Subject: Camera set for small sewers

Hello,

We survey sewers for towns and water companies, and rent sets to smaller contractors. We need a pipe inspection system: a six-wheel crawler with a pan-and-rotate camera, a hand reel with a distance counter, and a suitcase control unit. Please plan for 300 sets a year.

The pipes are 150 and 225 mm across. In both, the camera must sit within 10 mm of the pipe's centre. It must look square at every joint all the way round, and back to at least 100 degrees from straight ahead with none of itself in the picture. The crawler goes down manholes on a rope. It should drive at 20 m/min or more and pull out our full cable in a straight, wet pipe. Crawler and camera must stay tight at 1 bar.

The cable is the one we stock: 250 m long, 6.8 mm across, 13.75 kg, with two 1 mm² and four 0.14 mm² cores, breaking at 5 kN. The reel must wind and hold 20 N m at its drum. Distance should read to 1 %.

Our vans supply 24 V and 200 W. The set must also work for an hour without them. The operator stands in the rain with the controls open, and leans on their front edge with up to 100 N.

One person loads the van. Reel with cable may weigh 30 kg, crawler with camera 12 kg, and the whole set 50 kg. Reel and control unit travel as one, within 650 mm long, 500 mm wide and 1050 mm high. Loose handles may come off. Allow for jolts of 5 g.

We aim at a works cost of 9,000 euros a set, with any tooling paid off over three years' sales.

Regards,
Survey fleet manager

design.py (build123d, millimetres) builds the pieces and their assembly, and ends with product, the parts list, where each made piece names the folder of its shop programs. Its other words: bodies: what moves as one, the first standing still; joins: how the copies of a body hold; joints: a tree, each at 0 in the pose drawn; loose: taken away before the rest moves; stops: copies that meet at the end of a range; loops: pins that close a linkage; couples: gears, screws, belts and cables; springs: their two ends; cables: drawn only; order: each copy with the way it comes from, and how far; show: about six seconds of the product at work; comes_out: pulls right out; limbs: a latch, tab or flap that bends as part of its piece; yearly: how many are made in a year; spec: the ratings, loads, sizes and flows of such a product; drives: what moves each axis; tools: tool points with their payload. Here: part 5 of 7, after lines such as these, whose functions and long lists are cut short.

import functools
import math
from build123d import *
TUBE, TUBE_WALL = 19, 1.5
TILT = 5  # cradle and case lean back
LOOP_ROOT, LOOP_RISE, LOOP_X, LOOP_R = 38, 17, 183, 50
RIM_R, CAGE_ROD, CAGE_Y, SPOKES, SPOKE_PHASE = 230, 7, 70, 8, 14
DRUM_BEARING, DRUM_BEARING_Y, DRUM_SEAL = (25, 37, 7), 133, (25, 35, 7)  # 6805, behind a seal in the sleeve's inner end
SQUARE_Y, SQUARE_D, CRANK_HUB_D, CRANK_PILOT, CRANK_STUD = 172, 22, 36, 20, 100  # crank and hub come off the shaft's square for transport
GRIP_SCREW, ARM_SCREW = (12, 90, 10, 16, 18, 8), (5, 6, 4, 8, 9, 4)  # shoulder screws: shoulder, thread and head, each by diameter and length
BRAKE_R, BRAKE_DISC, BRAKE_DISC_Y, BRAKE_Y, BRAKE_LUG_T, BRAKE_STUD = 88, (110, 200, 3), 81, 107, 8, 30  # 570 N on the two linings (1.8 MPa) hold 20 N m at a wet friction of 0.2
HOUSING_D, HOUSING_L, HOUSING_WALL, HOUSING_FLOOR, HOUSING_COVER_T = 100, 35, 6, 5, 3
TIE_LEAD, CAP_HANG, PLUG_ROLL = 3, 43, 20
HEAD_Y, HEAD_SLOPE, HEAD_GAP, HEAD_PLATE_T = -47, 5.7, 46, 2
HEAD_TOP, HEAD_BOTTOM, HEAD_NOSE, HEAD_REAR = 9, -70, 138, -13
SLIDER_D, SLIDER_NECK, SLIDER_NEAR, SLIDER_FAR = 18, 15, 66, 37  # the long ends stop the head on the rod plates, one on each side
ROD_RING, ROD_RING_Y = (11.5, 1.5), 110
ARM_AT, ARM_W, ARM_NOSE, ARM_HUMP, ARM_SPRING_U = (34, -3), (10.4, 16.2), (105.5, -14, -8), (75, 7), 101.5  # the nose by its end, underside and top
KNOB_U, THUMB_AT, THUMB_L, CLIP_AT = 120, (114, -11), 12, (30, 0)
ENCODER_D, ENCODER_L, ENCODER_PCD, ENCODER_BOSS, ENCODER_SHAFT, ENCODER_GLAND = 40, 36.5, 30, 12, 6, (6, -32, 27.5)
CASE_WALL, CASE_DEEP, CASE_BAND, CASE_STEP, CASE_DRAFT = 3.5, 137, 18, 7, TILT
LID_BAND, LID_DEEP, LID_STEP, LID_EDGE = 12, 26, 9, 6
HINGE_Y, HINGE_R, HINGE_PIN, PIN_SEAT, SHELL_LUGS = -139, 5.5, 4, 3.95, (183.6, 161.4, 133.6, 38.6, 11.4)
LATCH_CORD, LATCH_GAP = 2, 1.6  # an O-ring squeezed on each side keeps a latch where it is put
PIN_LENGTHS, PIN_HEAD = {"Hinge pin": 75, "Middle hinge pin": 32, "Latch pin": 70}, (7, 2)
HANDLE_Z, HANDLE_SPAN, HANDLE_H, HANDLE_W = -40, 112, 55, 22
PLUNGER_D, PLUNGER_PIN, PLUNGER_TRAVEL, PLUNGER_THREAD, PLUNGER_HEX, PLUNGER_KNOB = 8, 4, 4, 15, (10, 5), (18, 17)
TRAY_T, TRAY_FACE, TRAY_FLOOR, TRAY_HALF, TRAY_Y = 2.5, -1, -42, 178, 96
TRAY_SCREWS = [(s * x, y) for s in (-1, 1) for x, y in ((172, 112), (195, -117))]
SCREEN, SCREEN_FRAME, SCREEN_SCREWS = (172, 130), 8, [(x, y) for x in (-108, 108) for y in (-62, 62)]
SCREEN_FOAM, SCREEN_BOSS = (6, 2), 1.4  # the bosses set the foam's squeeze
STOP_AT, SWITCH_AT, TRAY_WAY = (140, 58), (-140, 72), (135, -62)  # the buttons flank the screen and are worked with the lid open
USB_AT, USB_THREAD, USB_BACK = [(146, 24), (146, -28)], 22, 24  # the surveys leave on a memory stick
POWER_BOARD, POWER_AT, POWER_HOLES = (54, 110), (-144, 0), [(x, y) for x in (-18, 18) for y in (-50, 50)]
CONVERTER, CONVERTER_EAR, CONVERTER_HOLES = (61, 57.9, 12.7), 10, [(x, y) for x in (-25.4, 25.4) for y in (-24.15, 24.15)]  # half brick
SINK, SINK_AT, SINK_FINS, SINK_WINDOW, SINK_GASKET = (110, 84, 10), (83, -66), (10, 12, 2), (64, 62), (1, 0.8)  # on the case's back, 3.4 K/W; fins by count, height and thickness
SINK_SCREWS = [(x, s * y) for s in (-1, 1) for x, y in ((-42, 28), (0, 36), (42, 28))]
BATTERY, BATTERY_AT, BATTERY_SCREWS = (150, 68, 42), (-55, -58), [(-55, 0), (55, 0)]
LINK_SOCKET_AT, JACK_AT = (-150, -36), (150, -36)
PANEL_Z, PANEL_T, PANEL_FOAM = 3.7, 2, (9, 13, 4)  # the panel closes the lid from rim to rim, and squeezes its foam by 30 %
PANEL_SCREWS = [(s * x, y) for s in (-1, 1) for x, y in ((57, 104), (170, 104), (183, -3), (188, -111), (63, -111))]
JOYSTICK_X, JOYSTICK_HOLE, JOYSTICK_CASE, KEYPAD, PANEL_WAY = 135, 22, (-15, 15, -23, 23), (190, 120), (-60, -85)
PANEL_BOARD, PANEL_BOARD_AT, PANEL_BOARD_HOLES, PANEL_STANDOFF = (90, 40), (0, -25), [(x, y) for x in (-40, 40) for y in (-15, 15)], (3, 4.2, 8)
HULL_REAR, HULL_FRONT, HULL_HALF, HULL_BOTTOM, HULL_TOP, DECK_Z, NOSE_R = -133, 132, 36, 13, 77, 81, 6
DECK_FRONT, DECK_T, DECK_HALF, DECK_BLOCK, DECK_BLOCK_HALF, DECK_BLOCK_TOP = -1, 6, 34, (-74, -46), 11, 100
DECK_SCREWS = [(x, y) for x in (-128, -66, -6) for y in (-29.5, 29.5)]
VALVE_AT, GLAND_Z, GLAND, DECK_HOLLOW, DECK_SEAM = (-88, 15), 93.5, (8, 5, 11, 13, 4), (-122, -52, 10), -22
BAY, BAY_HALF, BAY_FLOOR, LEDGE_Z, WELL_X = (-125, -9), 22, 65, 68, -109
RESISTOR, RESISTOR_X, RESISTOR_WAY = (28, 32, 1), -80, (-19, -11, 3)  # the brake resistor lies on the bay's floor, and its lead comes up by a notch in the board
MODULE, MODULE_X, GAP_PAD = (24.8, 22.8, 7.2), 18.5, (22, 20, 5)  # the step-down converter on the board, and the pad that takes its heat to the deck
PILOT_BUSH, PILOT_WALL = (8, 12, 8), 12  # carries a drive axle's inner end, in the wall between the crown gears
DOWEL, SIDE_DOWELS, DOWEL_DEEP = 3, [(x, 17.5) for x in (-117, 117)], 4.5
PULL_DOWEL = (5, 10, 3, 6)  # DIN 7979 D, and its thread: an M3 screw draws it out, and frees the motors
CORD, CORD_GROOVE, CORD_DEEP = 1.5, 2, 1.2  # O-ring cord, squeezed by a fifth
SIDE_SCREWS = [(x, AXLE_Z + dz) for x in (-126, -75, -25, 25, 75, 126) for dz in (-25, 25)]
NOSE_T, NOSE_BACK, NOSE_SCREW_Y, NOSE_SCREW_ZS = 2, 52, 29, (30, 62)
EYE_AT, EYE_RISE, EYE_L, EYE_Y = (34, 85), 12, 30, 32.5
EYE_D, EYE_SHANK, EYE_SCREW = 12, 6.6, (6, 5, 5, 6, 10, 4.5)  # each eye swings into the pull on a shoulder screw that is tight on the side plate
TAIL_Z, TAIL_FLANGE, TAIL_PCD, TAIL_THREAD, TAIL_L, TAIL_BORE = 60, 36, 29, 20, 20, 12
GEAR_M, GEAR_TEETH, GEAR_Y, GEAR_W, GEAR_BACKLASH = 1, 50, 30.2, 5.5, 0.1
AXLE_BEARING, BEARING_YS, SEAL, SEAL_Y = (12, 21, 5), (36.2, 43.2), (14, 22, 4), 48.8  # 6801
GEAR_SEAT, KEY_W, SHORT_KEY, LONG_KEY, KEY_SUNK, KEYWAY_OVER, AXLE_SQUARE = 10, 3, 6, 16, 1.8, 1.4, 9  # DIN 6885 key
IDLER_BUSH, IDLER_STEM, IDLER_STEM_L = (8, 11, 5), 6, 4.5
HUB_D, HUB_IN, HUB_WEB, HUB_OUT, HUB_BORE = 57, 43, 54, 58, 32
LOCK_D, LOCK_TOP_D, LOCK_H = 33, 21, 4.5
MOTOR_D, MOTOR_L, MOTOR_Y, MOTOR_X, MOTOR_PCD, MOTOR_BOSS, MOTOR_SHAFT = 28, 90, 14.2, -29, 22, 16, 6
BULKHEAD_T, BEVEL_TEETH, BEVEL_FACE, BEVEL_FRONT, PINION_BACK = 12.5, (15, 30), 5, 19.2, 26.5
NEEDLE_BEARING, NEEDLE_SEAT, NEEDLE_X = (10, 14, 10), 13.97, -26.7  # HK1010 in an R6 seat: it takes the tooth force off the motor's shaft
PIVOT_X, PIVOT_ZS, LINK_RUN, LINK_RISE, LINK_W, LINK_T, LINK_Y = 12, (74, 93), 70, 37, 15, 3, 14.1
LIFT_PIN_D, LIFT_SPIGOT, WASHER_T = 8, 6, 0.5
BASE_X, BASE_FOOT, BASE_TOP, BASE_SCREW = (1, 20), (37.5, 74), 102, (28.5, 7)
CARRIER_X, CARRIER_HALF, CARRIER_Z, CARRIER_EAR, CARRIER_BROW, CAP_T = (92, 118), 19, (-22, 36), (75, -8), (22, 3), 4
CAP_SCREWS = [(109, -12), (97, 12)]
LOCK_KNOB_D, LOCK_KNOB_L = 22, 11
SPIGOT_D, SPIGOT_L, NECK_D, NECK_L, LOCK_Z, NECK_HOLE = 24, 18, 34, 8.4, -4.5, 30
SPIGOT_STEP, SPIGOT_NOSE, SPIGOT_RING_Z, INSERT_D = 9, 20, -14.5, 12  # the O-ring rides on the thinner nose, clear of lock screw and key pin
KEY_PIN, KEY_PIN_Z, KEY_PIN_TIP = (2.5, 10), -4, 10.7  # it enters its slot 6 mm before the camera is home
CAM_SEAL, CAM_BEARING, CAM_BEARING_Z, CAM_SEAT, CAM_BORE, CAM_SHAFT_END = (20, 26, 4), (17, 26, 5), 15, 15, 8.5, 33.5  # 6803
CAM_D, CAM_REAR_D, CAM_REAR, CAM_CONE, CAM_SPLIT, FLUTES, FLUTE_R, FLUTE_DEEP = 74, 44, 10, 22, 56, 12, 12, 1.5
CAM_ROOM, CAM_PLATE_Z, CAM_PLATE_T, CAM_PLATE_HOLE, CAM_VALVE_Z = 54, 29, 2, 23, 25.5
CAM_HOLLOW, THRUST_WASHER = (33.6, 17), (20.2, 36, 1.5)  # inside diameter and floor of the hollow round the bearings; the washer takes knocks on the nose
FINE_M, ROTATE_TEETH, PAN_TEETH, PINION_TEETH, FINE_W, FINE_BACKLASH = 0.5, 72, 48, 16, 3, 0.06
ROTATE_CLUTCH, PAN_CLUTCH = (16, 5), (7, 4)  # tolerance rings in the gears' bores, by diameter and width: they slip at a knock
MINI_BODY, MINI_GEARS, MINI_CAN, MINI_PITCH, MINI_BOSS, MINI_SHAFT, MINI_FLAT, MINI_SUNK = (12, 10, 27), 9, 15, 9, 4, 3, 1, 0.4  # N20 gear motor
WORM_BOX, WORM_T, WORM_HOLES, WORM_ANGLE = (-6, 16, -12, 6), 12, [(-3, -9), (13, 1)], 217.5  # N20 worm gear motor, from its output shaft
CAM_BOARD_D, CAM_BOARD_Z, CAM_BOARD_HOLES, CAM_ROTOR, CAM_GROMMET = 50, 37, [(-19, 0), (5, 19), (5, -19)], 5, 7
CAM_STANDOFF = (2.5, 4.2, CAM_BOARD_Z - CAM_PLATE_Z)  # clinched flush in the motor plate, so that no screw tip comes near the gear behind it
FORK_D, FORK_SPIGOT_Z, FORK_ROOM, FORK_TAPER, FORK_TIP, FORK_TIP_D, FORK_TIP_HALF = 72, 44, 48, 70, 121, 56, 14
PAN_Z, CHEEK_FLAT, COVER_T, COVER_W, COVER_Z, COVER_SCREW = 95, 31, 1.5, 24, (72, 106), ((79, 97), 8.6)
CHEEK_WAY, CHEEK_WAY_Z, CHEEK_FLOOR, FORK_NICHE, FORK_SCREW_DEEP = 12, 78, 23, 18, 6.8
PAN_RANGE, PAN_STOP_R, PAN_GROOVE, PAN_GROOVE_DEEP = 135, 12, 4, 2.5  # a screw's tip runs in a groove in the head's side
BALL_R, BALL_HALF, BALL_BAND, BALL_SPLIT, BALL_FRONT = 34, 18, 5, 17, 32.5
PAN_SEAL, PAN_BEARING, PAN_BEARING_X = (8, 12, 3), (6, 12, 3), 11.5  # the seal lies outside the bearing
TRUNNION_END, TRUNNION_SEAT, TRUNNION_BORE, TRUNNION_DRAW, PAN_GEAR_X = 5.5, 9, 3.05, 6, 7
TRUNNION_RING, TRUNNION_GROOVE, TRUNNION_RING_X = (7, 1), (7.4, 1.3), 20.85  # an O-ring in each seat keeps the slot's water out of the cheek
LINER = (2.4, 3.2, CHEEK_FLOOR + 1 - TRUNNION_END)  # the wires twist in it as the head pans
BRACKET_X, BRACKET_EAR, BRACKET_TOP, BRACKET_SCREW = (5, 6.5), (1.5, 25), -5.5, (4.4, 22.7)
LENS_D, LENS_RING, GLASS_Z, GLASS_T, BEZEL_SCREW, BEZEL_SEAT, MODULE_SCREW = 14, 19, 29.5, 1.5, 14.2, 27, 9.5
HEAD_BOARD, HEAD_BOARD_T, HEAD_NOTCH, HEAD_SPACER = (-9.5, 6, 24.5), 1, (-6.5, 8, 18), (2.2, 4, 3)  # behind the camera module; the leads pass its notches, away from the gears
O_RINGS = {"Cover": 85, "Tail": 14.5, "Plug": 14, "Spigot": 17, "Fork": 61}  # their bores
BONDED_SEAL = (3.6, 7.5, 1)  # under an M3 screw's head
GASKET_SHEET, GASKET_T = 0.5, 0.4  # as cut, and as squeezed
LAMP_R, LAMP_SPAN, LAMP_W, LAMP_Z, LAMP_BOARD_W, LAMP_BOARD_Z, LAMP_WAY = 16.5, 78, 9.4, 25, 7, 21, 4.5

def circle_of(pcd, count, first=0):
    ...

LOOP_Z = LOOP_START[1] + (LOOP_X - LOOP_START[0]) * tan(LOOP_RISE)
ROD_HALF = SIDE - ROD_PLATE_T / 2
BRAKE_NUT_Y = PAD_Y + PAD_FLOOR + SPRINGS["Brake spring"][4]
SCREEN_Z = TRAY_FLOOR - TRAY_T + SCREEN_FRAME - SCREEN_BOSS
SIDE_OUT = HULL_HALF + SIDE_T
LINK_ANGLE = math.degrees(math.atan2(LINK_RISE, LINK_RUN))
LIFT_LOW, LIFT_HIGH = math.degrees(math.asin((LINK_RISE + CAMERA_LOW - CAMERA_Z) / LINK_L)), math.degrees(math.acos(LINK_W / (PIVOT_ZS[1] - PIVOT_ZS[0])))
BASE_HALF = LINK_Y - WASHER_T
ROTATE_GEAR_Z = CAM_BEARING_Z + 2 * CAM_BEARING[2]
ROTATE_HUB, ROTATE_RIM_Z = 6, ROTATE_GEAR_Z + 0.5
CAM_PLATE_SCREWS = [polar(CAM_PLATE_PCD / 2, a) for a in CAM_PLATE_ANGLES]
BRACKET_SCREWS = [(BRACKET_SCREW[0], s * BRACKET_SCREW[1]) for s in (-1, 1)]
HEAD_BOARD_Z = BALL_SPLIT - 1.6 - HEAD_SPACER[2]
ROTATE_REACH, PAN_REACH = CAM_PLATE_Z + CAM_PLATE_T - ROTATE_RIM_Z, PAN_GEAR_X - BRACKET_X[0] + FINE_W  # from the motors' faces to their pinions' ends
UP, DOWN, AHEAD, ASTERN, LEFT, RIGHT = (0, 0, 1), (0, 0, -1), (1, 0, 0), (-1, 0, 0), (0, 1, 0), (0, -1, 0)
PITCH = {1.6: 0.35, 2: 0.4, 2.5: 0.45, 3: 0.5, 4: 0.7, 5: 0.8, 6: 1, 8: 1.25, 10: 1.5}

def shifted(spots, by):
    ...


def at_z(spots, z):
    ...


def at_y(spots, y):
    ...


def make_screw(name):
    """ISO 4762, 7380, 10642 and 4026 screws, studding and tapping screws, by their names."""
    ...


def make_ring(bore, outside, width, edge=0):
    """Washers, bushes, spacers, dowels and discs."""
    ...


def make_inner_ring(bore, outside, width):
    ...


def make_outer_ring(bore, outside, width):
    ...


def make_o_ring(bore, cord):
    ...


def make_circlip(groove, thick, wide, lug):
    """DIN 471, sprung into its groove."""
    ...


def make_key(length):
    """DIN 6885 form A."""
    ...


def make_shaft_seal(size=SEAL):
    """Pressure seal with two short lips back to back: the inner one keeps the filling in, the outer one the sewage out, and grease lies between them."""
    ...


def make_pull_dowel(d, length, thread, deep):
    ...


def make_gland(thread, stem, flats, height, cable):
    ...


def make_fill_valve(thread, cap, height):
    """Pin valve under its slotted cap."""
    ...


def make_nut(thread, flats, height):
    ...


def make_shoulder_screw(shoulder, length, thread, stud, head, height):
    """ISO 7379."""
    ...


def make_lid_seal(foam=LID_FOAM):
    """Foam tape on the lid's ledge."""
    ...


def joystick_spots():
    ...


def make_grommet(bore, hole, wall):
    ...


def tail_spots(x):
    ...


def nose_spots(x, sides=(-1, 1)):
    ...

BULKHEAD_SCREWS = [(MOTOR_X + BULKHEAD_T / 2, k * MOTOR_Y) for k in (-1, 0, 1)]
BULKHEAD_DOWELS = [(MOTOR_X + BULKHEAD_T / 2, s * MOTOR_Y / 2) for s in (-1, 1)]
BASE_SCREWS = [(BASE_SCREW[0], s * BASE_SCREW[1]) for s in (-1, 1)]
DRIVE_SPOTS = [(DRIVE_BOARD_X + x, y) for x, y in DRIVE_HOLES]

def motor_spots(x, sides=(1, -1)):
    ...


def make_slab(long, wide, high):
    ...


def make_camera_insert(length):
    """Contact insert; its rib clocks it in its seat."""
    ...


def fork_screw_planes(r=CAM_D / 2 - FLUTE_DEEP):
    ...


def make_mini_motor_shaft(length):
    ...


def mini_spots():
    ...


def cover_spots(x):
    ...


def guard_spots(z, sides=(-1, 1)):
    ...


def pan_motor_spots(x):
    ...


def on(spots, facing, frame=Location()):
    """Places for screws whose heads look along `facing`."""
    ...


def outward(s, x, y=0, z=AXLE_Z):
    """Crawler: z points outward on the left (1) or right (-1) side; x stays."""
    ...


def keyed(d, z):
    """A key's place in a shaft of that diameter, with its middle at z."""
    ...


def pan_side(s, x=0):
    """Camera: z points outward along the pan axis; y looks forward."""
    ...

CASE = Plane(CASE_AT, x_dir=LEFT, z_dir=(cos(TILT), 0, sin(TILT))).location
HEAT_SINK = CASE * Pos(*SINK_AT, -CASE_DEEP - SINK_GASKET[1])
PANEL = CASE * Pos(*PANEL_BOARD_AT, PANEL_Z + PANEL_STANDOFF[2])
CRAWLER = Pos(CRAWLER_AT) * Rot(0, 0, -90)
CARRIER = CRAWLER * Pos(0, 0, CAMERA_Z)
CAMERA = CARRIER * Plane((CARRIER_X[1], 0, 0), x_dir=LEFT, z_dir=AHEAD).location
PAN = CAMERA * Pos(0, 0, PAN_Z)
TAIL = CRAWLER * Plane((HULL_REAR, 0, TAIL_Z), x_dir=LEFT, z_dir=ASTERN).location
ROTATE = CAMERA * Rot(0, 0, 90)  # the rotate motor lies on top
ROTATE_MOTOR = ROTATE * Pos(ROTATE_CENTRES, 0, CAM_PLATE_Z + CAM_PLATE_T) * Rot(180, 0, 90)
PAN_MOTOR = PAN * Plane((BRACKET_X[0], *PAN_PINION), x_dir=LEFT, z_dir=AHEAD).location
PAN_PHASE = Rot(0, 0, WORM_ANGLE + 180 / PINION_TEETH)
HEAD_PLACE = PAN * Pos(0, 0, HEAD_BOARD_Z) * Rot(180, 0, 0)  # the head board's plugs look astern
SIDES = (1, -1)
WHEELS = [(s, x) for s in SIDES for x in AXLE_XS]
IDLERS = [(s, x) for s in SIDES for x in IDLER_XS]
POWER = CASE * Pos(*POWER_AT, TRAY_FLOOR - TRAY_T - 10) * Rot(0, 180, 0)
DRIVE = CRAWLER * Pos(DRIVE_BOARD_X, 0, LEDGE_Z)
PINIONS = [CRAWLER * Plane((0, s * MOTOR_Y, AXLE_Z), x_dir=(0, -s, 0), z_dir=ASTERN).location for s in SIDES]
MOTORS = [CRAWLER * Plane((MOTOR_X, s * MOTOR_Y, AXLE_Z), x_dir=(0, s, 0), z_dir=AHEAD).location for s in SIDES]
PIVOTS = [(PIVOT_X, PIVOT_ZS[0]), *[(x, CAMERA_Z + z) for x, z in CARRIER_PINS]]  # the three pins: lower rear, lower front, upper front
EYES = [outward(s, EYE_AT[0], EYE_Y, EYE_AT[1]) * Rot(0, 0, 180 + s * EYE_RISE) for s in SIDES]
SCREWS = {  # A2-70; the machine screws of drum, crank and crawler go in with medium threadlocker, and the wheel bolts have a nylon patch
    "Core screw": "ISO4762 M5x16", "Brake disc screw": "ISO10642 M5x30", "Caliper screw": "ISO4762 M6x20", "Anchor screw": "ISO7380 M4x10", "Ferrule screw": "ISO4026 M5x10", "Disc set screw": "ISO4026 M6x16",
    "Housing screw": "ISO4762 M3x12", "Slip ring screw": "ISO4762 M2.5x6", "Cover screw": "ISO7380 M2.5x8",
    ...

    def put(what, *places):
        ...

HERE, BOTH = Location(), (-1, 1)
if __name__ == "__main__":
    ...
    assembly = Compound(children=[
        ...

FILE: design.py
        *put(make_nut(16, 19, 3), CASE * Pos(*LINK_SOCKET_AT, CASE_WALL - CASE_DEEP), *[CASE * Pos(*at, TRAY_FLOOR - TRAY_T - 3) for at in (STOP_AT, SWITCH_AT)]),  # Panel nut
        *put("Screen tray", CASE),  # Screen tray
        *put("Tray seal", CASE),  # Tray seal
        *put("Tray screw", *on(at_z(TRAY_SCREWS, TRAY_FACE), UP, CASE)),  # Tray screw
        *put("Screen seal", CASE * Pos(0, 0, SCREEN_Z + SCREEN_BOSS)),  # Screen seal
        *put("Panel computer", CASE * Pos(0, 0, SCREEN_Z)),  # Panel computer
        *put("Computer screw", *on(at_z(SCREEN_SCREWS, TRAY_FLOOR + SCREEN_FRAME), UP, CASE)),  # Computer screw
        *put("Stop button", CASE * Pos(*STOP_AT, TRAY_FLOOR)),  # Stop button
        *put("Main switch", CASE * Pos(*SWITCH_AT, TRAY_FLOOR)),  # Main switch
        *put("USB socket", *on(at_z(USB_AT, TRAY_FLOOR), UP, CASE)),  # USB socket
        *put(make_nut(USB_THREAD, USB_THREAD + 4, 3), *on(at_z(USB_AT, TRAY_FLOOR - TRAY_T), DOWN, CASE)),  # USB nut
        *put(make_nut(3, 5.5, 10), *on(at_z(shifted(POWER_HOLES, POWER_AT), TRAY_FLOOR - TRAY_T), DOWN, CASE)),  # Standoff
        *put("Power tray screw", *on(at_z(shifted(POWER_HOLES, POWER_AT), TRAY_FLOOR), UP, CASE)),  # Power tray screw
        *put("Power board", POWER),  # Power board
        *put("Power board screw", *on(at_z(shifted(POWER_HOLES, POWER_AT), TRAY_FLOOR - TRAY_T - 11.6), DOWN, CASE)),  # Power board screw
        *put("Heat sink", HEAT_SINK),  # Heat sink
        *put("Sink gasket", HEAT_SINK),  # Sink gasket
        *put("Sink screw", *on(at_z(SINK_SCREWS, SINK_GASKET[1] + CASE_WALL), UP, HEAT_SINK)),  # Sink screw
        *put("Converter", HEAT_SINK),  # Converter
        *put("Converter screw", *on(at_z(CONVERTER_HOLES, CONVERTER_EAR), UP, HEAT_SINK)),  # Converter screw
        *put("Control panel", CASE * Pos(0, 0, PANEL_Z)),  # Control panel
        *put(make_lid_seal(PANEL_FOAM), CASE),  # Panel seal
        *put(make_ring(*BONDED_SEAL), *on(at_z(PANEL_SCREWS, PANEL_Z), DOWN, CASE)),  # Panel screw seal
        *put("Panel screw", *on(at_z(PANEL_SCREWS, PANEL_Z - BONDED_SEAL[2]), DOWN, CASE)),  # Panel screw
        *put(make_ring(*PANEL_STANDOFF), *on(at_z(PANEL_BOARD_HOLES, -PANEL_STANDOFF[2]), UP, PANEL)),  # Panel standoff
        *put("Panel board", PANEL),  # Panel board
        *put("Panel board screw", *on(at_z(PANEL_BOARD_HOLES, 1.6), UP, PANEL)),  # Panel board screw
        *put(make_grommet(4, 10, PANEL_T), CASE * Pos(*PANEL_WAY, PANEL_Z)),  # Grommet
        *put(make_grommet(4, 10, TRAY_T), CASE * Pos(*TRAY_WAY, TRAY_FLOOR - TRAY_T)),  # Tray grommet
        *put("Keypad", CASE * Pos(0, 0, PANEL_Z) * Rot(0, 180, 0)),  # Keypad
        *put("Joystick gasket", *[CASE * Pos(s * JOYSTICK_X, 0, PANEL_Z + PANEL_T) for s in BOTH]),  # Joystick gasket
        *put("Joystick", *[CASE * Pos(s * JOYSTICK_X, 0, PANEL_Z + PANEL_T + GASKET_T) * Rot(0, 180, 0) for s in BOTH]),  # Joystick
        *put("Joystick screw", *on(at_z(joystick_spots(), PANEL_Z), DOWN, CASE)),  # Joystick screw
        # crawler hull
        *put("Hull", CRAWLER),  # Hull
        *put("Left side plate", CRAWLER),  # Left side plate
        *put("Right side plate", CRAWLER),  # Right side plate
        *put("Side seal", *[CRAWLER * Pos(0, s * (HULL_HALF - CORD_DEEP / 2), 0) for s in SIDES]),  # Side seal
        *put("Side screw", *[p for s in SIDES for p in on(at_y(SIDE_SCREWS, s * SIDE_OUT), (0, s, 0), CRAWLER)]),  # Side screw
        *put(make_ring(0, DOWEL, 8, 0.3), *[outward(s, x, HULL_HALF - 4, z) for s in SIDES for x, z in SIDE_DOWELS]),  # Side dowel
        *put(make_ring(*PILOT_BUSH, 0.3), *[outward(s, 0, PILOT_WALL - PILOT_BUSH[2]) for s in SIDES]),  # Pilot bush
        *put("Nose cover", *[CRAWLER * Pos(0, s * NOSE_SCREW_Y, 0) for s in SIDES]),  # Nose cover
        *put("Nose screw", *on(nose_spots(HULL_FRONT + NOSE_T), AHEAD, CRAWLER)),  # Nose screw
        *put("Drive board", DRIVE),  # Drive board
        *put(make_slab(*MODULE), DRIVE * Pos(MODULE_X, 0, 1.6)),  # Hull converter
        *put(make_slab(*GAP_PAD), DRIVE * Pos(MODULE_X, 0, 1.6 + MODULE[2])),  # Gap pad
        *put("Drive board screw", *on(at_z(DRIVE_SPOTS, LEDGE_Z + 1.6), UP, CRAWLER)),  # Drive board screw
        *put("Brake resistor", CRAWLER * Pos(RESISTOR_X, 0, BAY_FLOOR)),  # Brake resistor
        *put("Resistor screw", CRAWLER * Pos(RESISTOR_X, 0, BAY_FLOOR + RESISTOR[2])),  # Resistor screw
        *put("Deck seal", CRAWLER * Pos(0, 0, DECK_Z - CORD_DEEP / 2)),  # Deck seal
        *put("Deck cover", CRAWLER),  # Deck cover
        *put("Deck screw", *on(at_z(DECK_SCREWS, DECK_Z + DECK_T), UP, CRAWLER)),  # Deck screw
        *put(make_fill_valve(6, 9, 7), CRAWLER * Pos(*VALVE_AT, DECK_Z + DECK_T)),  # Hull valve
        *put(make_gland(*GLAND), *on([(DECK_BLOCK[1], 0, GLAND_Z)], AHEAD, CRAWLER), *on([(CARRIER_EAR[0], 0, 0)], ASTERN, CARRIER)),  # Gland
        *put("Tail socket", TAIL),  # Tail socket
        *put(make_o_ring(O_RINGS["Tail"], CORD), TAIL * Pos(0, 0, CORD_DEEP / 2)),  # Tail O-ring
        *put("Tail insert", TAIL),  # Tail insert
        *put("Tail screw", *on(tail_spots(HULL_REAR - 4), ASTERN, CRAWLER)),  # Tail screw
        *put("Tether plug", TAIL),  # Tether plug
        *put(make_o_ring(O_RINGS["Plug"], CORD), TAIL * Pos(0, 0, TAIL_L + CORD_DEEP / 2)),  # Plug O-ring
        *put("Bend guard", CRAWLER),  # Bend guard
        *put("Loop eye", *EYES),  # Loop eye
        *put(make_shoulder_screw(*EYE_SCREW), *[eye * Pos(0, 0, HULL_HALF - EYE_Y) * Rot(180, 0, 0) for eye in EYES]),  # Eye screw
        # wheel drive
        *put("Motor bulkhead", CRAWLER),  # Motor bulkhead
        *put("Bulkhead screw", *on(at_z(BULKHEAD_SCREWS, BAY_FLOOR), UP, CRAWLER)),  # Bulkhead screw
        *put(make_pull_dowel(*PULL_DOWEL), *on(at_z(BULKHEAD_DOWELS, BAY_FLOOR - 8), UP, CRAWLER)),  # Bulkhead dowel
        *put("Drive motor", *MOTORS),  # Drive motor
        *put("Drive motor shaft", *MOTORS),  # Drive motor shaft
        *put("Motor screw", *on(motor_spots(MOTOR_X + BULKHEAD_T), AHEAD, CRAWLER)),  # Motor screw
        *put("Bevel pinion", *PINIONS),  # Bevel pinion
        *put(make_ring(NEEDLE_BEARING[1] - 1, *NEEDLE_BEARING[1:], 0.2), *[motor * Pos(0, 0, NEEDLE_X - MOTOR_X) for motor in MOTORS]),  # Pinion bearing cup
        *put(make_ring(NEEDLE_BEARING[0], NEEDLE_BEARING[1] - 1.1, NEEDLE_BEARING[2] - 1.6), *[motor * Pos(0, 0, NEEDLE_X - MOTOR_X + 0.8) for motor in MOTORS]),  # Pinion bearing needles
        *put("Crown gear", *[outward(s, 0, MOTOR_Y) for s in SIDES]),  # Crown gear
        *put("Bearing cartridge", *[outward(s, x) for s, x in WHEELS]),  # Bearing cartridge
        *put(make_outer_ring(*AXLE_BEARING), *[outward(s, x, y) for y in BEARING_YS for s, x in WHEELS]),  # Axle bearing outer
        *put(make_inner_ring(*AXLE_BEARING), *[outward(s, x, y) for y in BEARING_YS for s, x in WHEELS]),  # Axle bearing inner
        *put("Shaft seal", *[outward(s, x, SEAL_Y) for s, x in WHEELS]),  # Shaft seal
        *put("Stub axle", *[outward(s, x) for s, x in WHEELS if x]),  # Stub axle
        *put("Drive axle", *[outward(s, 0) for s in SIDES]),  # Drive axle
        *put(make_key(SHORT_KEY), *[outward(s, x) * keyed(GEAR_SEAT, BEARING_YS[0] - SHORT_KEY / 2) for s, x in WHEELS if x]),  # Short key
        *put(make_key(LONG_KEY), *[outward(s, 0) * keyed(GEAR_SEAT, BEARING_YS[0] - LONG_KEY / 2) for s in SIDES]),  # Long key
        *put("Axle gear", *[outward(s, x) for s, x in WHEELS]),  # Axle gear
        *put(make_circlip(9.6, 1, 1.8, 3.3), *[outward(s, x, (GEAR_Y if x else BEVEL_FRONT) - 1) for s, x in WHEELS]),  # Axle circlip
        *put("Idler gear", *[outward(s, x) * Rot(0, 0, 180 / GEAR_TEETH) for s, x in IDLERS]),  # Idler gear
        *put(make_ring(*IDLER_BUSH, 0.2), *[outward(s, x, GEAR_Y + (GEAR_W - IDLER_BUSH[2]) / 2) for s, x in IDLERS]),  # Idler bush
        *put("Idler pin", *[outward(s, x) for s, x in IDLERS]),  # Idler pin
        *put("Wheel hub", *[outward(s, x) for s, x in WHEELS]),  # Wheel hub
        *put("Tyre", *[outward(s, x) for s, x in WHEELS]),  # Tyre
        *put("Wheel lock", *[outward(s, x, HUB_OUT) for s, x in WHEELS]),  # Wheel lock
        *put("Wheel bolt", *[outward(s, x, HUB_OUT + LOCK_H) for s, x in WHEELS]),  # Wheel bolt
        # lift
        *put("Lift base", CRAWLER),  # Lift base
        *put("Base screw", *on(at_z(BASE_SCREWS, BASE_FOOT[1]), UP, CRAWLER)),  # Base screw
        *put("Lift link", *[outward(s, PIVOT_X, LINK_Y, z) * Rot(0, 0, -s * LINK_ANGLE) for z in PIVOT_ZS for s in SIDES]),  # Lift link
        *put("Lift pin", *[outward(1, x, 0, z) for x, z in PIVOTS]),  # Lift pin
        *put("Link screw", *[outward(s, x, LINK_Y + LINK_T, z) for s in SIDES for x, z in PIVOTS]),  # Link screw
        *put(make_ring(LIFT_SPIGOT + 0.2, LINK_W, WASHER_T), *[outward(s, PIVOT_X, BASE_HALF, PIVOT_ZS[1]) for s in SIDES]),  # Friction washer
        *put("Lock bolt", outward(-1, PIVOT_X, LINK_Y + LINK_T, PIVOT_ZS[1])),  # Lock bolt
        *put("Lock knob", outward(1, PIVOT_X, LINK_Y + LINK_T, PIVOT_ZS[1])),  # Lock knob
        *put("Carrier", CARRIER),  # Carrier
        *put("Carrier cap", CARRIER * Pos(0, 0, CARRIER_Z[1])),  # Carrier cap
        *put("Cap screw", *on(at_z(CAP_SCREWS, CARRIER_Z[1] + CAP_T), UP, CARRIER)),  # Cap screw
        *put(make_camera_insert(8), CAMERA * Pos(0, 0, -SPIGOT_L - 8)),  # Camera socket
        *put(make_ring(0, *KEY_PIN, 0.25), *on([(0, -KEY_PIN_TIP, KEY_PIN_Z)], RIGHT, CAMERA)),  # Key pin
        *put("Camera lock screw", *on([(SPIGOT_D / 2 + 6.5, 0, LOCK_Z)], AHEAD, CAMERA)),  # Camera lock screw
        # camera
        *put("Camera shaft", CAMERA),  # Camera shaft
        *put(make_ring(*THRUST_WASHER), CAMERA * Pos(0, 0, NECK_L)),  # Thrust washer
        *put(make_camera_insert(6), CAMERA * Pos(0, 0, -SPIGOT_L)),  # Camera plug
        *put(make_o_ring(O_RINGS["Spigot"], CORD), CAMERA * Pos(0, 0, SPIGOT_RING_Z)),  # Spigot O-ring
        *put(make_shaft_seal(CAM_SEAL), *on([(0, 0, CAM_REAR + CAM_SEAL[2])], DOWN, CAMERA)),  # Rotate seal
        *put(make_outer_ring(*CAM_BEARING), *[CAMERA * Pos(0, 0, CAM_BEARING_Z + k * CAM_BEARING[2]) for k in (0, 1)]),  # Rotate bearing outer
        *put(make_inner_ring(*CAM_BEARING), *[CAMERA * Pos(0, 0, CAM_BEARING_Z + k * CAM_BEARING[2]) for k in (0, 1)]),  # Rotate bearing inner
        *put("Rotate gear", ROTATE),  # Rotate gear
        *put(make_ring(CAM_SEAT - 0.02, ROTATE_CLUTCH[0] + 0.02, ROTATE_CLUTCH[1]), CAMERA * Pos(0, 0, ROTATE_RIM_Z)),  # Rotate clutch
        *put(make_circlip(14.3, 1, 2.2, 3.6), CAMERA * Pos(0, 0, ROTATE_GEAR_Z + ROTATE_HUB)),  # Rotate circlip
        *put("Camera slip ring", CAMERA),  # Camera slip ring
        *put("Camera slip rotor", CAMERA),  # Camera slip rotor
        *put(make_grommet(CAM_ROTOR - 0.2, CAM_GROMMET, 1.6), CAMERA * Pos(0, 0, CAM_BOARD_Z)),  # Rotor grommet
        *put("Camera housing", CAMERA),  # Camera housing
        *put(make_fill_valve(5, 8, 2.5), *on([(0, 1.5 - CAM_D / 2, CAM_VALVE_Z)], RIGHT, CAMERA)),  # Camera valve
        *put("Motor plate", ROTATE * Pos(0, 0, CAM_PLATE_Z)),  # Motor plate
        *put("Plate screw", *on(at_z(CAM_PLATE_SCREWS, CAM_PLATE_Z + CAM_PLATE_T), UP, ROTATE)),  # Plate screw
        *put("Rotate motor", ROTATE_MOTOR),  # Rotate motor
        *put("Pan motor", PAN_MOTOR),  # Pan motor
        *put(make_mini_motor_shaft(10), ROTATE_MOTOR * Rot(0, 0, 180 / PINION_TEETH)),  # Rotate motor shaft
        *put(make_mini_motor_shaft(PAN_REACH), PAN_MOTOR * PAN_PHASE),  # Pan motor shaft
        *put("Fine pinion", ROTATE_MOTOR * Pos(0, 0, ROTATE_REACH - FINE_W) * Rot(0, 0, 180 / PINION_TEETH), PAN_MOTOR * Pos(0, 0, PAN_REACH - FINE_W) * PAN_PHASE),  # Fine pinion
        *put(make_screw("ISO10642 M1.6x3"), *on(at_z(mini_spots(), CAM_PLATE_Z + MINI_SUNK), DOWN, ROTATE)),  # Rotate motor screw
        *put("Pan motor screw", *on(pan_motor_spots(BRACKET_X[1]), AHEAD, PAN)),  # Pan motor screw
        *put(make_ring(*CAM_STANDOFF), *on(at_z(CAM_BOARD_HOLES, CAM_PLATE_Z), UP, ROTATE)),  # Board spacer
        *put("Camera board", ROTATE * Pos(0, 0, CAM_BOARD_Z)),  # Camera board
        *put("Camera board screw", *on(at_z(CAM_BOARD_HOLES, CAM_BOARD_Z + 1.6), UP, ROTATE)),  # Camera board screw
        *put("Fork", CAMERA),  # Fork
        *put(make_o_ring(O_RINGS["Fork"], CORD), CAMERA * Pos(0, 0, FORK_SPIGOT_Z + 2.5)),  # Fork O-ring
        *put("Fork screw", *[p for at, facing in fork_screw_planes() for p in on([at], facing, CAMERA)]),  # Fork screw
        *put("Trunnion", *[pan_side(s) for s in SIDES]),  # Trunnion
        *put(make_o_ring(*TRUNNION_RING), *[pan_side(s, TRUNNION_RING_X) for s in SIDES]),  # Trunnion O-ring
        *put("Cheek gasket", *[pan_side(s, CHEEK_FLAT - COVER_T - GASKET_SHEET) * Pos(0, -PAN_Z, 0) for s in SIDES]),  # Cheek gasket
        *put("Cheek cover", *[pan_side(s, CHEEK_FLAT - COVER_T) * Pos(0, -PAN_Z, 0) for s in SIDES]),  # Cheek cover
        *put("Cheek screw", *[p for s in SIDES for p in on(cover_spots(s * CHEEK_FLAT), (s, 0, 0), CAMERA)]),  # Cheek screw
        *put("Guard", *[CAMERA * Pos(0, 0, FORK_TIP) * Rot(0, 0, a) for a in (0, 180)]),  # Guard
        *put("Guard screw", *on(guard_spots(FORK_TIP + 3.5), UP, CAMERA)),  # Guard screw
        *put("Pan gear", pan_side(1)),  # Pan gear
        *put(make_ring(PAN_BEARING[0] - 0.02, PAN_CLUTCH[0] + 0.02, PAN_CLUTCH[1]), pan_side(1, TRUNNION_END + 0.3)),  # Pan clutch
        *put(make_ring(*LINER), pan_side(-1, TRUNNION_END)),  # Trunnion liner
        *put(make_ring(0, 3, 2, 0.15), pan_side(1, TRUNNION_END)),  # Pan magnet
        *put(make_ring(*BONDED_SEAL), *on([(CHEEK_FLOOR, 0, -PAN_STOP_R)], AHEAD, PAN)),  # Pan stop seal
        *put("Pan stop screw", *on([(CHEEK_FLOOR + 1, 0, -PAN_STOP_R)], AHEAD, PAN)),  # Pan stop screw
        *put("Head shell", PAN),  # Head shell
        *put(make_shaft_seal(PAN_SEAL), *[pan_side(s, BALL_HALF - PAN_SEAL[2]) for s in SIDES]),  # Pan seal
        *put(make_outer_ring(*PAN_BEARING), *[pan_side(s, PAN_BEARING_X) for s in SIDES]),  # Pan bearing outer
        *put(make_inner_ring(*PAN_BEARING), *[pan_side(s, PAN_BEARING_X) for s in SIDES]),  # Pan bearing inner
        *put("Pan bracket", PAN),  # Pan bracket
        *put("Pan sensor", PAN),  # Pan sensor

        *put("Bracket screw", *on(at_z(BRACKET_SCREWS, BRACKET_TOP), UP, PAN)),  # Bracket screw
        *put("Bezel gasket", PAN * Pos(0, 0, BALL_SPLIT - GASKET_SHEET)),  # Bezel gasket
        *put("Bezel", PAN),  # Bezel
        *put("Bezel screw", *on([(s * BEZEL_SCREW, 0, BEZEL_SEAT) for s in SIDES], UP, PAN)),  # Bezel screw
        *put("Camera module", PAN * Pos(0, 0, BALL_SPLIT)),  # Camera module
        *put(make_ring(*HEAD_SPACER), *on([(0, s * MODULE_SCREW, HEAD_BOARD_Z) for s in SIDES], UP, PAN)),  # Head spacer
        *put("Head board", HEAD_PLACE),  # Head board
        *put("Module screw", *on([(0, s * MODULE_SCREW, HEAD_BOARD_Z - HEAD_BOARD_T) for s in SIDES], DOWN, PAN)),  # Module screw
        *put(make_ring(0, LENS_RING - 1.1, GLASS_T), PAN * Pos(0, 0, GLASS_Z)),  # Lens window
        *put("Lens ring", PAN),  # Lens ring
        *put("Lamp board", *[PAN * Pos(0, 0, LAMP_BOARD_Z) * Rot(0, 0, a) for a in (0, 180)]),  # Lamp board
        *put("Lamp window", *[PAN * Rot(0, 0, a) for a in (0, 180)]),  # Lamp window
    ])


# ---- The product
def named(text):
    """Turns 'Crank, Rim 1-2, Spoke 3' into a list of copies."""
    copies = []
    for item in text.split(", "):
        name, _, last = item.rpartition(" ")
        first, _, end = last.partition("-")
        copies += [f"{name}-{k}" for k in range(int(first), int(end or first) + 1)] if first.isdigit() else [f"{item}-1"]
    return copies


def spot(frame, *at):
    return [round(v, 3) for v in (frame * Pos(*at)).position]


def way(frame, *along):
    return [round(v, 5) for v in ((frame * Pos(*along)).position - frame.position).normalized()]


def male(d, start, end, pitch=None, inside=False):
    """A thread between two points, or two heights on the z axis."""
    start, end = ([0, 0, p] if isinstance(p, (int, float)) else list(p) for p in (start, end))
    return [{"male": not inside, "d": d, "pitch": pitch or PITCH[d], "from": start, "to": end}]


def female(d, start, end, pitch=None, spots=((0, 0),)):
    return [t for x, y in spots for t in male(d, (x, y, start), (x, y, end), pitch, inside=True)]


def bought(name, material, finish, grams, threads=(), **words):
    return {"bought": name, "material": material, "finish": finish, "grams": grams, **({"threads": list(threads)} if threads else {}), **words}


def joined(how, *pairs):
    """Each pair of lists is joined one to one, or all of the first to the one of the second."""
    return [[a, b, how] for first, second in pairs for a, b in zip(named(first), named(second) * len(named(first)))]


def hinge(name, on, moves, frame, at, axis, **words):
    return {"name": name, "type": "hinge", "on": on, "moves": moves, "at": spot(frame, *at), "axis": way(frame, *axis), **words}


def fit(copies, frame=Location(), along=None, travel=60, **words):
    """A step of the order: the copies come from `along` in that frame."""
    return {"put": [copies] if copies.startswith("@") else named(copies), **({"from": way(frame, *along), "travel": travel} if along else {}), **words}


def fit_by(copies, frame, *moves):
    return fit(copies, path=[[round(v, 3) for v in (frame * Pos(*move)).position - frame.position] for move in moves])


def group(name, *steps):
    return {"group": name, "steps": list(steps)}


def lead(d, finish, *runs):
    """A cable through runs of (body, frame, point, point, ...); a point may carry its direction as three more numbers."""
    stations = [(body, Vector(spot(frame, *p[:3])), way(frame, *p[3:]) if len(p) > 3 else None) for body, frame, *points in runs for p in points]
    flow = lambda k: sum(((b[1] - a[1]).normalized() for a, b in zip(stations[max(k - 1, 0):], stations[max(k, 1):k + 2])), Vector()).normalized()
    return {"d": d, "finish": finish, "through": [[body, [round(v, 2) for v in at], along or [round(v, 3) for v in flow(k)]] for k, (body, at, along) in enumerate(stations)]}


BLACK, BRIGHT, RUBBER = "black plastic", "stainless steel", "black rubber"
MOTOR = "precision planetary gear motor 28 mm, ironless rotor, 24 V 40 W, 160 rpm, 1.6 N m, with encoder"
MINI, WORM = "N20 spur gear motor with covered gearbox, 12 V, 30 rpm, 0.06 N m", "micro worm gear motor N20, gearbox 12 x 18, 12 V, 30 rpm, 0.08 N m"
ENCODER, TETHER_END = "incremental encoder 40 mm, 24 V, 500 pulses", "keyed tether plug, 6 poles, 250 V 5 A, with face seal and moulded bend guard"
CATCH = "index plunger M8x1, pin 4, travel 4, with rest position"
DRUM_RING, CAMERA_RING = "capsule slip ring 22 mm, 6 ways, 240 V 3 A", "capsule slip ring 8.5 mm, 6 ways, 48 V 1 A"
BOUGHT = {
    **{name: {"bought": size, "finish": BRIGHT} for name, size in SCREWS.items()},
    **{f"{where} bearing {ring}": {"bought": f"BEARING {size}"} for where, size in (("Drum", 6805), ("Axle", 6801), ("Rotate", 6803)) for ring in ("outer", "inner")},
    **{f"Pan bearing {ring}": bought("stainless ball bearing SMR126, 6 x 12 x 3", "stainless steel 440C", "steel", 0.6) for ring in ("outer", "inner")},
    **{f"Pinion bearing {part}": bought("needle roller bearing 10 x 14 x 10, drawn cup with cage", "bearing steel", "bright steel", 2) for part in ("cup", "needles")},
    **{name: {"bought": size, "finish": BRIGHT} for name, size in (("Side dowel", "ISO2338 3x8"), ("Key pin", "ISO2338 2.5x10"))},
    "Bulkhead dowel": bought("pull dowel pin DIN 7979 D 5 x 10, hardened, with M3 extraction thread", "hardened steel", "bright steel", 1.3, female(PULL_DOWEL[2], PULL_DOWEL[1], PULL_DOWEL[1] - PULL_DOWEL[3])),
    **{f"{where} O-ring": {"bought": f"ORING {bore:g}x{CORD}"} for where, bore in O_RINGS.items()},
    "Latch O-ring": {"bought": f"ORING {HINGE_PIN}x{LATCH_CORD}"}, "Rod O-ring": {"bought": "ORING {}x{}".format(*ROD_RING), "finish": "green rubber"},
    "Trunnion O-ring": {"bought": "ORING {}x{}".format(*TRUNNION_RING)},
    **{name: {"bought": size, "finish": BRIGHT} for name, size in (("Crank washer", "ISO7089 M10"), ("Grip nut", "ISO4035 M10"), ("Brake nut", "ISO4035 M8"), ("Panel standoff", "STANDOFF M3x8"), ("Board spacer", "STANDOFF M2.5x8"))},
    "Supply jack": bought("sealed DC panel socket 5.5 x 2.5, M8 x 1, 30 V 10 A", "brass and PBT", BRIGHT, 5, male(8, 0, -8, 1)),
    **{name: bought(f"knurled {'headed ' * (name != 'Latch pin')}pin {HINGE_PIN} x {length}, stainless", "stainless steel", BRIGHT, length / 10) for name, length in PIN_LENGTHS.items()},
    "Rubber foot": bought("rubber foot with stud 21 x 4, M5 x 5", "rubber", RUBBER, 3, male(5, 0, 5)),
    "Brake knob": bought("star knob 40, M8x30 stud, DIN 6336", "steel and PA6", BLACK, 30, male(8, 0, -BRAKE_STUD)),
    "Brake pad": bought("cup brake pad 20 x 10, faced with brake lining for 2 MPa", "stainless steel and brake lining", BRIGHT, 14), "Brake lining": bought("brake lining disc 20 x 1.5, for 2 MPa", "brake lining", BLACK, 1),
    "Disc spacer": bought("spacer sleeve 5.3 x 10 x 12", "stainless steel", BRIGHT, 5),
    "Drum plug": bought("keyed in-line plug and socket 13 mm, 6 poles, 250 V 5 A, IP67", "PA66 and brass", BLACK, 12),
    "Rotor sleeve": bought("silicone sleeve 8 x 12 x 10", "silicone", "white rubber", 0.8),
    **dict.fromkeys(["Cable tie", "Drum tie"], bought("cable tie 3.6 x 140, nylon, 180 N", "pa66", BLACK, 0.7, flexible=True)),
    "Tether coil": bought("inspection cable 6.8 mm, 250 m, 2 x 1 and 4 x 0.14 mm2, aramid reinforced, breaks at 5 kN", "polyurethane, copper and aramid", "#f04a10 plastic", 13750),
    "Tether ferrule": bought("potted ferrule 14 x 28 on the cable's aramid, holds 5 kN", "stainless steel and epoxy", BRIGHT, 20),
    "Drum seal": bought("rotary shaft seal DIN 3760 AS {} x {} x {}, nbr, stainless spring".format(*DRUM_SEAL), "rubber", RUBBER, 7),
    "Drum circlip": bought("shaft circlip DIN 471 25 x 1.2, groove 23.9 x 1.3", "spring steel", "blackened steel", 1.9, flexible=True),
    "Axle circlip": bought("shaft circlip DIN 471 10 x 1, groove 9.6 x 1.1", "spring steel", "blackened steel", 0.4, flexible=True),
    "Rotate circlip": bought("shaft circlip DIN 471 15 x 1, groove 14.3 x 1.1", "spring steel", "blackened steel", 0.7, flexible=True),
    "Grip screw": bought("shoulder screw 12 x 90, M10, ISO 7379", "stainless steel", BRIGHT, 103, male(10, 0, -GRIP_SCREW[3])),
    "Arm screw": bought("shoulder screw 5 x 6, M4, A2", "stainless steel", BRIGHT, 3.4, male(4, 0, -ARM_SCREW[3])),
    "Eye screw": bought("shoulder screw 6 x 5, M5, 17-4 PH, hardened and ground", "hardened stainless steel 17-4 PH", BRIGHT, 4.4, male(EYE_SCREW[2], 0, -EYE_SCREW[3])),
    "Crank screw": bought(f"knurled knob 36 with M10x{CRANK_STUD} stud", "stainless steel", BRIGHT, 160, male(10, 0, -CRANK_STUD)),
    "Plunger body": bought(CATCH, "stainless steel", BRIGHT, 6, male(PLUNGER_D, -1, -PLUNGER_THREAD, 1)), "Plunger pin": bought(CATCH, "stainless steel and PA6", BLACK, 6),
    "Drum slip ring": bought(DRUM_RING, "PC and gold-plated brass", BLACK, 14), "Drum slip rotor": bought(DRUM_RING, "PC and gold-plated brass", BLACK, 3),
    "Link socket": bought("circular panel socket M16 with flange seal, 10 poles, 150 V 5 A, IP67", "brass and PA66", BLACK, 14, male(16, 0, -10, 1) + male(16, 3, 13, 1)),
    "Case socket": bought("circular panel socket M16 with flange seal, 10 poles, 150 V 5 A, IP67", "brass and PA66", BLACK, 14, male(16, 0, -10, 1)),
    "Link plug": bought("angled circular plug M16, 10 poles, 150 V 5 A", "PA66 and brass", BLACK, 35, female(16, 0, 10, 1)),
    "Plug cap": bought("dust cap for circular plug, with eye", "TPE", BLACK, 11),
    "Thumb screw": bought("knurled thumb screw DIN 464 M5x12", "stainless steel", BRIGHT, 15, male(5, 0, -THUMB_L)),
    "Encoder": bought(ENCODER, "aluminium", "aluminium", 95, female(3, 0, 6, spots=circle_of(ENCODER_PCD, 2))), "Encoder shaft": bought(ENCODER, "stainless steel", BRIGHT, 9),
    "Ball knob": bought("ball knob DIN 319 32, M8x20 stud", "bakelite and steel", BLACK, 32, male(8, 0, -20)),
    "Counter connector": bought("M12 socket on a clip with angled plug, 4 poles, 60 V 4 A", "PA66 and brass", BLACK, 25),
    "Handle": bought("bridge handle 112, M5 inserts", "PA6-GF30", BLACK, 70, female(5, 0, 12, spots=[(s * HANDLE_SPAN / 2, 0) for s in SIDES])),
    "Battery": bought("lithium-ion battery pack 25.2 V 7 Ah, 15 A, with charger, protection and thermistor", "cells in ABS", BLACK, 790, female(4, 0, 8, spots=BATTERY_SCREWS)),
    "Jack nut": bought("panel nut M8 x 1", "brass", "nickel", 1, female(8, 0, 2, 1)), "Panel nut": bought("panel nut M16 x 1", "brass", "nickel", 3, female(16, 0, 3, 1)),
    "Panel computer": bought("open-frame panel computer 8.4 inch, 1024 x 768, 24 V 18 W, with 128 GB SSD, Wi-Fi, three USB ports, counter input, isolated CAN and isolated balanced video input", "steel and glass", "#1c2c44 plastic", 1150, female(4, 0, -8, spots=SCREEN_SCREWS)),
    "USB socket": bought("USB type A panel socket M22 x 1 with screw cap and lead, IP67", "PA66 and brass", BLACK, 16, male(USB_THREAD, 0, -10, 1)),
    "USB nut": bought("panel nut M22 x 1", "PA66", BLACK, 1, female(USB_THREAD, 0, 3, 1)),
    "Stop button": bought("emergency stop button 16 mm, 30 mm head, twist release, 1 NC", "pa6", "red plastic", 16, male(16, 0, -9.5, 1)),
    "Standoff": bought("hexagon standoff M3 x 10", "brass", "nickel", 1.6, female(3, 0, 10)),
    "Converter": bought("isolated half-brick DC/DC converter 24 V to 96 V, 180 W, 91 % efficient, with base plate, thermal pad and leads", "aluminium", "aluminium", 110),
    **{name: bought(f"sealing rubber grommet for {bore} mm cable, {hole} mm hole, {wall:g} mm panel, IP67", "rubber", RUBBER, 0.6)
       for name, bore, hole, wall in (("Grommet", 4, 10, PANEL_T), ("Tray grommet", 4, 10, TRAY_T), ("Housing grommet", TIE_LEAD, 6, HOUSING_FLOOR))},
    "Rotor grommet": bought(f"rubber grommet for {CAM_ROTOR} mm cable, {CAM_GROMMET} mm hole, 1.6 mm panel", "rubber", RUBBER, 0.6),
    "Tray seal": bought("closed-cell EPDM foam tape 3 x 2.5, self-adhesive", "EPDM foam rubber", RUBBER, 2),
    **dict.fromkeys(["Lid seal", "Panel seal"], bought("closed-cell EPDM foam tape 4 x 4, self-adhesive", "EPDM foam rubber", RUBBER, 3)),
    "Screen seal": bought("closed-cell EPDM foam tape 6 x 2, self-adhesive", "EPDM foam rubber", RUBBER, 1),
    **dict.fromkeys(["Handle seal", "Socket seal"], bought("bonded seal M5, 5.7 x 10 x 1, nitrile", "steel and nitrile", "steel", 0.3)),
    "Battery seal": bought("bonded seal M4, 4.5 x 7 x 1, nitrile", "steel and nitrile", "steel", 0.2),
    "Main switch": bought("latching push switch 16 mm, 36 V 10 A, IP67", "stainless steel", BRIGHT, 14, male(16, 0, -9.5, 1)),
    "Keypad": bought("membrane keypad, 40 keys, self-adhesive", "polyester", "dark grey plastic", 35),
    "Joystick": bought("Hall-effect joystick with sealed boot, 2 axes, 5 V, IP67", "PA6-GF30", BLACK, 40, female(3, 0, -7, spots=circle_of(38, 2, 90))),
    "Side seal": bought("NBR O-ring cord 1.5 mm, spliced to a loop", "rubber NBR", RUBBER, 1.4), "Deck seal": bought("NBR O-ring cord 1.5 mm, spliced to a short loop", "rubber NBR", RUBBER, 0.7),
    "Hull valve": bought("pin fill valve M6 with sealed cap", "stainless steel", BRIGHT, 4, male(6, 0, -6)), "Camera valve": bought("pin fill valve M5 with sealed cap", "stainless steel", BRIGHT, 1.5, male(5, 0, -5)),
    "Gland": bought("metal cable gland M8 for 4 mm cable, IP68", "brass", "nickel", 7, male(8, 0, -5)),
    "Tail insert": bought("sealed socket insert 12 mm with collar and keyed nose, 6 poles, 250 V 5 A", "PEEK and brass", BLACK, 3),
    "Tether plug": bought(TETHER_END, "stainless steel", "blackened steel", 110, female(TAIL_THREAD, 8, TAIL_L, 1.5)), "Bend guard": bought(TETHER_END, "polyurethane", BLACK, 90),
    "Loop eye": bought("swaged eye terminal for 3 mm wire rope, 6.2 mm eye", "stainless steel 316", BRIGHT, 8),
    "Drive motor": bought(MOTOR, "steel", "steel", 270, female(3, 0, -5, spots=circle_of(MOTOR_PCD, 4, 45))), "Drive motor shaft": bought(MOTOR, "steel", "steel", 5),
    "Bevel pinion": bought("bevel gear module 1, 15 teeth, D-bore 6, hub ground to 10 h6, case-hardened 60 HRC", "case-hardening steel 16MnCr5", "steel", 8),
    "Crown gear": bought("bevel gear module 1, 30 teeth, bore 10 with keyway, hardened", "steel C45", "steel", 30),
    **{f"{where} seal": bought("pressure rotary shaft seal {} x {} x {}, two opposed lips, nbr, 3 bar either way".format(*size), "rubber", RUBBER, grams) for where, size, grams in (("Shaft", SEAL, 2), ("Rotate", CAM_SEAL, 2), ("Pan", PAN_SEAL, 0.4))},
    "Pilot bush": bought("sintered bronze bush 8 x 12 x 8", "sintered bronze", "bronze", 3.4),
    "Brake resistor": bought("thick-film brake resistor on steel, 32 x 28 x 1, 8 ohm, 160 W on a heat sink", "stainless steel", "blue plastic", 7),
    "Hull converter": bought("DC/DC converter module DCM2322, 43 to 154 V in, 24 V 5 A out, 88 % efficient", "epoxy and copper", BLACK, 14),
    "Gap pad": bought("thermal gap pad 22 x 20 x 5, 3 W/mK, self-adhesive", "silicone", "blue rubber", 6),
    **{name: bought(f"parallel key DIN6885 A 3 x 3 x {length}, steel C45", "steel C45", "bright steel", grams) for name, length, grams in (("Short key", SHORT_KEY, 0.4), ("Long key", LONG_KEY, 1.1))},
    "Idler bush": bought("sintered bronze bush 8 x 11 x 5", "sintered bronze", "bronze", 1.5),
    "Friction washer": bought("friction washer 6.2 x 15 x 0.5, clutch lining", "friction lining", BLACK, 0.1),  # 1 N m on the knob holds 4.3 N m
    "Camera socket": bought("camera socket insert 12 mm with key rib, 6 poles, 60 V 2 A", "PEEK and brass", BLACK, 2), "Camera plug": bought("camera plug insert 12 mm with key rib, 6 sprung pins, 60 V 2 A", "PEEK and brass", BLACK, 1.5),
    "Camera slip ring": bought(CAMERA_RING, "PC and gold-plated brass", BLACK, 2), "Camera slip rotor": bought(CAMERA_RING, "PC and gold-plated brass", BLACK, 0.5),
    "Rotate motor": bought(MINI, "steel", "steel", 9, female(1.6, 0, -1.5, spots=circle_of(MINI_PITCH, 2))), "Rotate motor shaft": bought(MINI, "steel", "steel", 0.8),
    "Pan motor": bought(WORM, "steel and brass", "steel", 17, female(2, 0, -3.5, spots=WORM_HOLES)), "Pan motor shaft": bought(WORM, "steel", "steel", 0.5),
    "Rotate motor screw": bought("countersunk screw M1.6x3, A2", "stainless steel", BRIGHT, 0.05, male(1.6, -1, -3)),
    "Rotate clutch": bought("tolerance ring 15 x 16 x 5, slips at 0.7 N m", "stainless spring steel", BRIGHT, 0.3), "Pan clutch": bought("tolerance ring 6 x 7 x 4, slips at 0.5 N m", "stainless spring steel", BRIGHT, 0.1),
    "Trunnion liner": bought("PTFE sleeving {} x {}, {} long".format(*LINER), "PTFE", "white plastic", 0.1),
    "Pan magnet": bought("disc magnet 3 x 2, magnetised across", "neodymium", "nickel", 0.1),
    "Pan sensor": bought("absolute magnetic angle sensor MT6701 on its holder, 3.3 V, I2C", "FR4", "green", 0.4),
    **dict.fromkeys(["Pan stop seal", "Panel screw seal"], bought("bonded seal M3, {} x {} x {}, nitrile".format(*BONDED_SEAL), "stainless steel and nitrile", "steel", 0.2)),
    "Thrust washer": bought("plain thrust washer 20 x 36 x 1.5", "bearing polymer", "dark grey plastic", 1.5),
    "Head spacer": bought("spacer sleeve {} x {} x {}".format(*HEAD_SPACER), "brass", "nickel", 0.2),
    "Camera module": bought("colour CCD camera module, 470 lines, F2.5 lens 75 degrees with focus motor on I2C, balanced video, 12 V 1.2 W", "FR4, glass and aluminium", BLACK, 7),
    "Lens window": bought("sapphire window 17.9 x 1.5", "glass", "clear", 1.5),
}
PLANNED = {"Tail socket": male(TAIL_THREAD, 7, TAIL_L, 1.5), "Lock knob": female(5, 0, LOCK_KNOB_L), "Lock bolt": male(5, -2 * (LINK_Y + LINK_T) - 1.5, -2 * (LINK_Y + LINK_T) - LOCK_KNOB_L)}

WORLD, NEAR, FAR = Location(), RIGHT, LEFT
HANDS = (("left", 1, 0), ("right", -1, 1))  # name, side, and its place among the copies
LID_REACH = (LOOP_X - spot(CASE, 0, HINGE_Y, 0)[0], LOOP_Z - spot(CASE, 0, HINGE_Y, 0)[2])
LID_OPEN = round(math.degrees(math.atan2(*LID_REACH) - math.asin((LID_DEEP + TUBE / 2) / math.hypot(*LID_REACH))) + TILT, 1)
HEAD_TRAVEL = [SLIDER_NEAR - ROD_HALF - HEAD_Y, ROD_HALF - SLIDER_NEAR - HEAD_Y]
THUMB_OUT = (THUMB_L + 2) / PITCH[5] * 360
ARM_REACH = (ARM_HUMP[0] - ARM_AT[0], ARM_HUMP[1] - ARM_AT[1])
ARM_LIFT = round(math.degrees(math.asin((HEAD_TOP - ARM_AT[1]) / math.hypot(*ARM_REACH)) - math.atan2(*ARM_REACH[::-1])), 2)
BRAKE_OFF = (BRAKE_Y - BRAKE_NUT_Y - 4) / PITCH[8] * 360
LIFT_RANGE = [round(a - LINK_ANGLE, 2) for a in (LIFT_LOW, LIFT_HIGH)]


def axle_copies(k):
    """What turns with wheel k; wheels 2 and 5 are the driven ones."""
    core = f"Drive axle {k // 3 + 1}, Long key {k // 3 + 1}, Crown gear {k // 3 + 1}" if k % 3 == 2 else f"Stub axle {k - (k + 1) // 3}, Short key {k - (k + 1) // 3}"
    return named(f"{core}, Axle gear {k}, Axle circlip {k}, Axle bearing inner {k}, Axle bearing inner {k + 6}, Wheel hub {k}, Tyre {k}, Wheel lock {k}, Wheel bolt {k}")


def side_steps(hand, s, n):
    """One side plate is built up with its axles and gears, aside."""
    out, inward, (a, b) = (0, s, 0), (0, -s, 0), (3 * n + 1, 3 * n + 3)
    pair = f"{2 * n + 1}-{2 * n + 2}"
    return [*[group(f"idler {k}", fit(f"Idler gear {k}"), fit(f"Idler bush {k}", CRAWLER, inward), fit(f"Idler pin {k}", CRAWLER, inward)) for k in (2 * n + 1, 2 * n + 2)],
            group(f"{hand} side", fit(f"{hand.title()} side plate"), fit(f"Loop eye {n + 1}", CRAWLER, inward), fit(f"Eye screw {n + 1}", CRAWLER, inward), fit(f"Bearing cartridge {a}-{b}", CRAWLER, out),
                  *[fit(f"Axle bearing outer {k + row}, Axle bearing inner {k + row}", CRAWLER, along) for row, along in ((0, inward), (6, out)) for k in range(a, b + 1)],
                  fit(f"Stub axle {pair}, Drive axle {n + 1}", CRAWLER, out), fit(f"Shaft seal {a}-{b}", CRAWLER, out),
                  fit_by(f"Short key {pair}, Long key {n + 1}", CRAWLER, (3, 0, 0), (0, -40 * s, 0)), fit(f"Axle gear {a}-{b}", CRAWLER, inward),
                  *[fit(f"@idler {k}", CRAWLER, inward) for k in (2 * n + 1, 2 * n + 2)], fit(f"Crown gear {n + 1}", CRAWLER, inward), fit(f"Axle circlip {a}-{b}", CRAWLER, inward))]


def cage_steps(s, n):
    return group(f"cage {n + 1}", fit(f"Hub disc {n + 1}"), fit(f"Spoke {SPOKES * n + 1}-{SPOKES * (n + 1)}", WORLD, (0, s, 0)), fit(f"Rim {n + 1}", WORLD, (0, s, 0)), *[fit(f"Spoke web 1-{SPOKES}", WORLD, FAR)] * n)
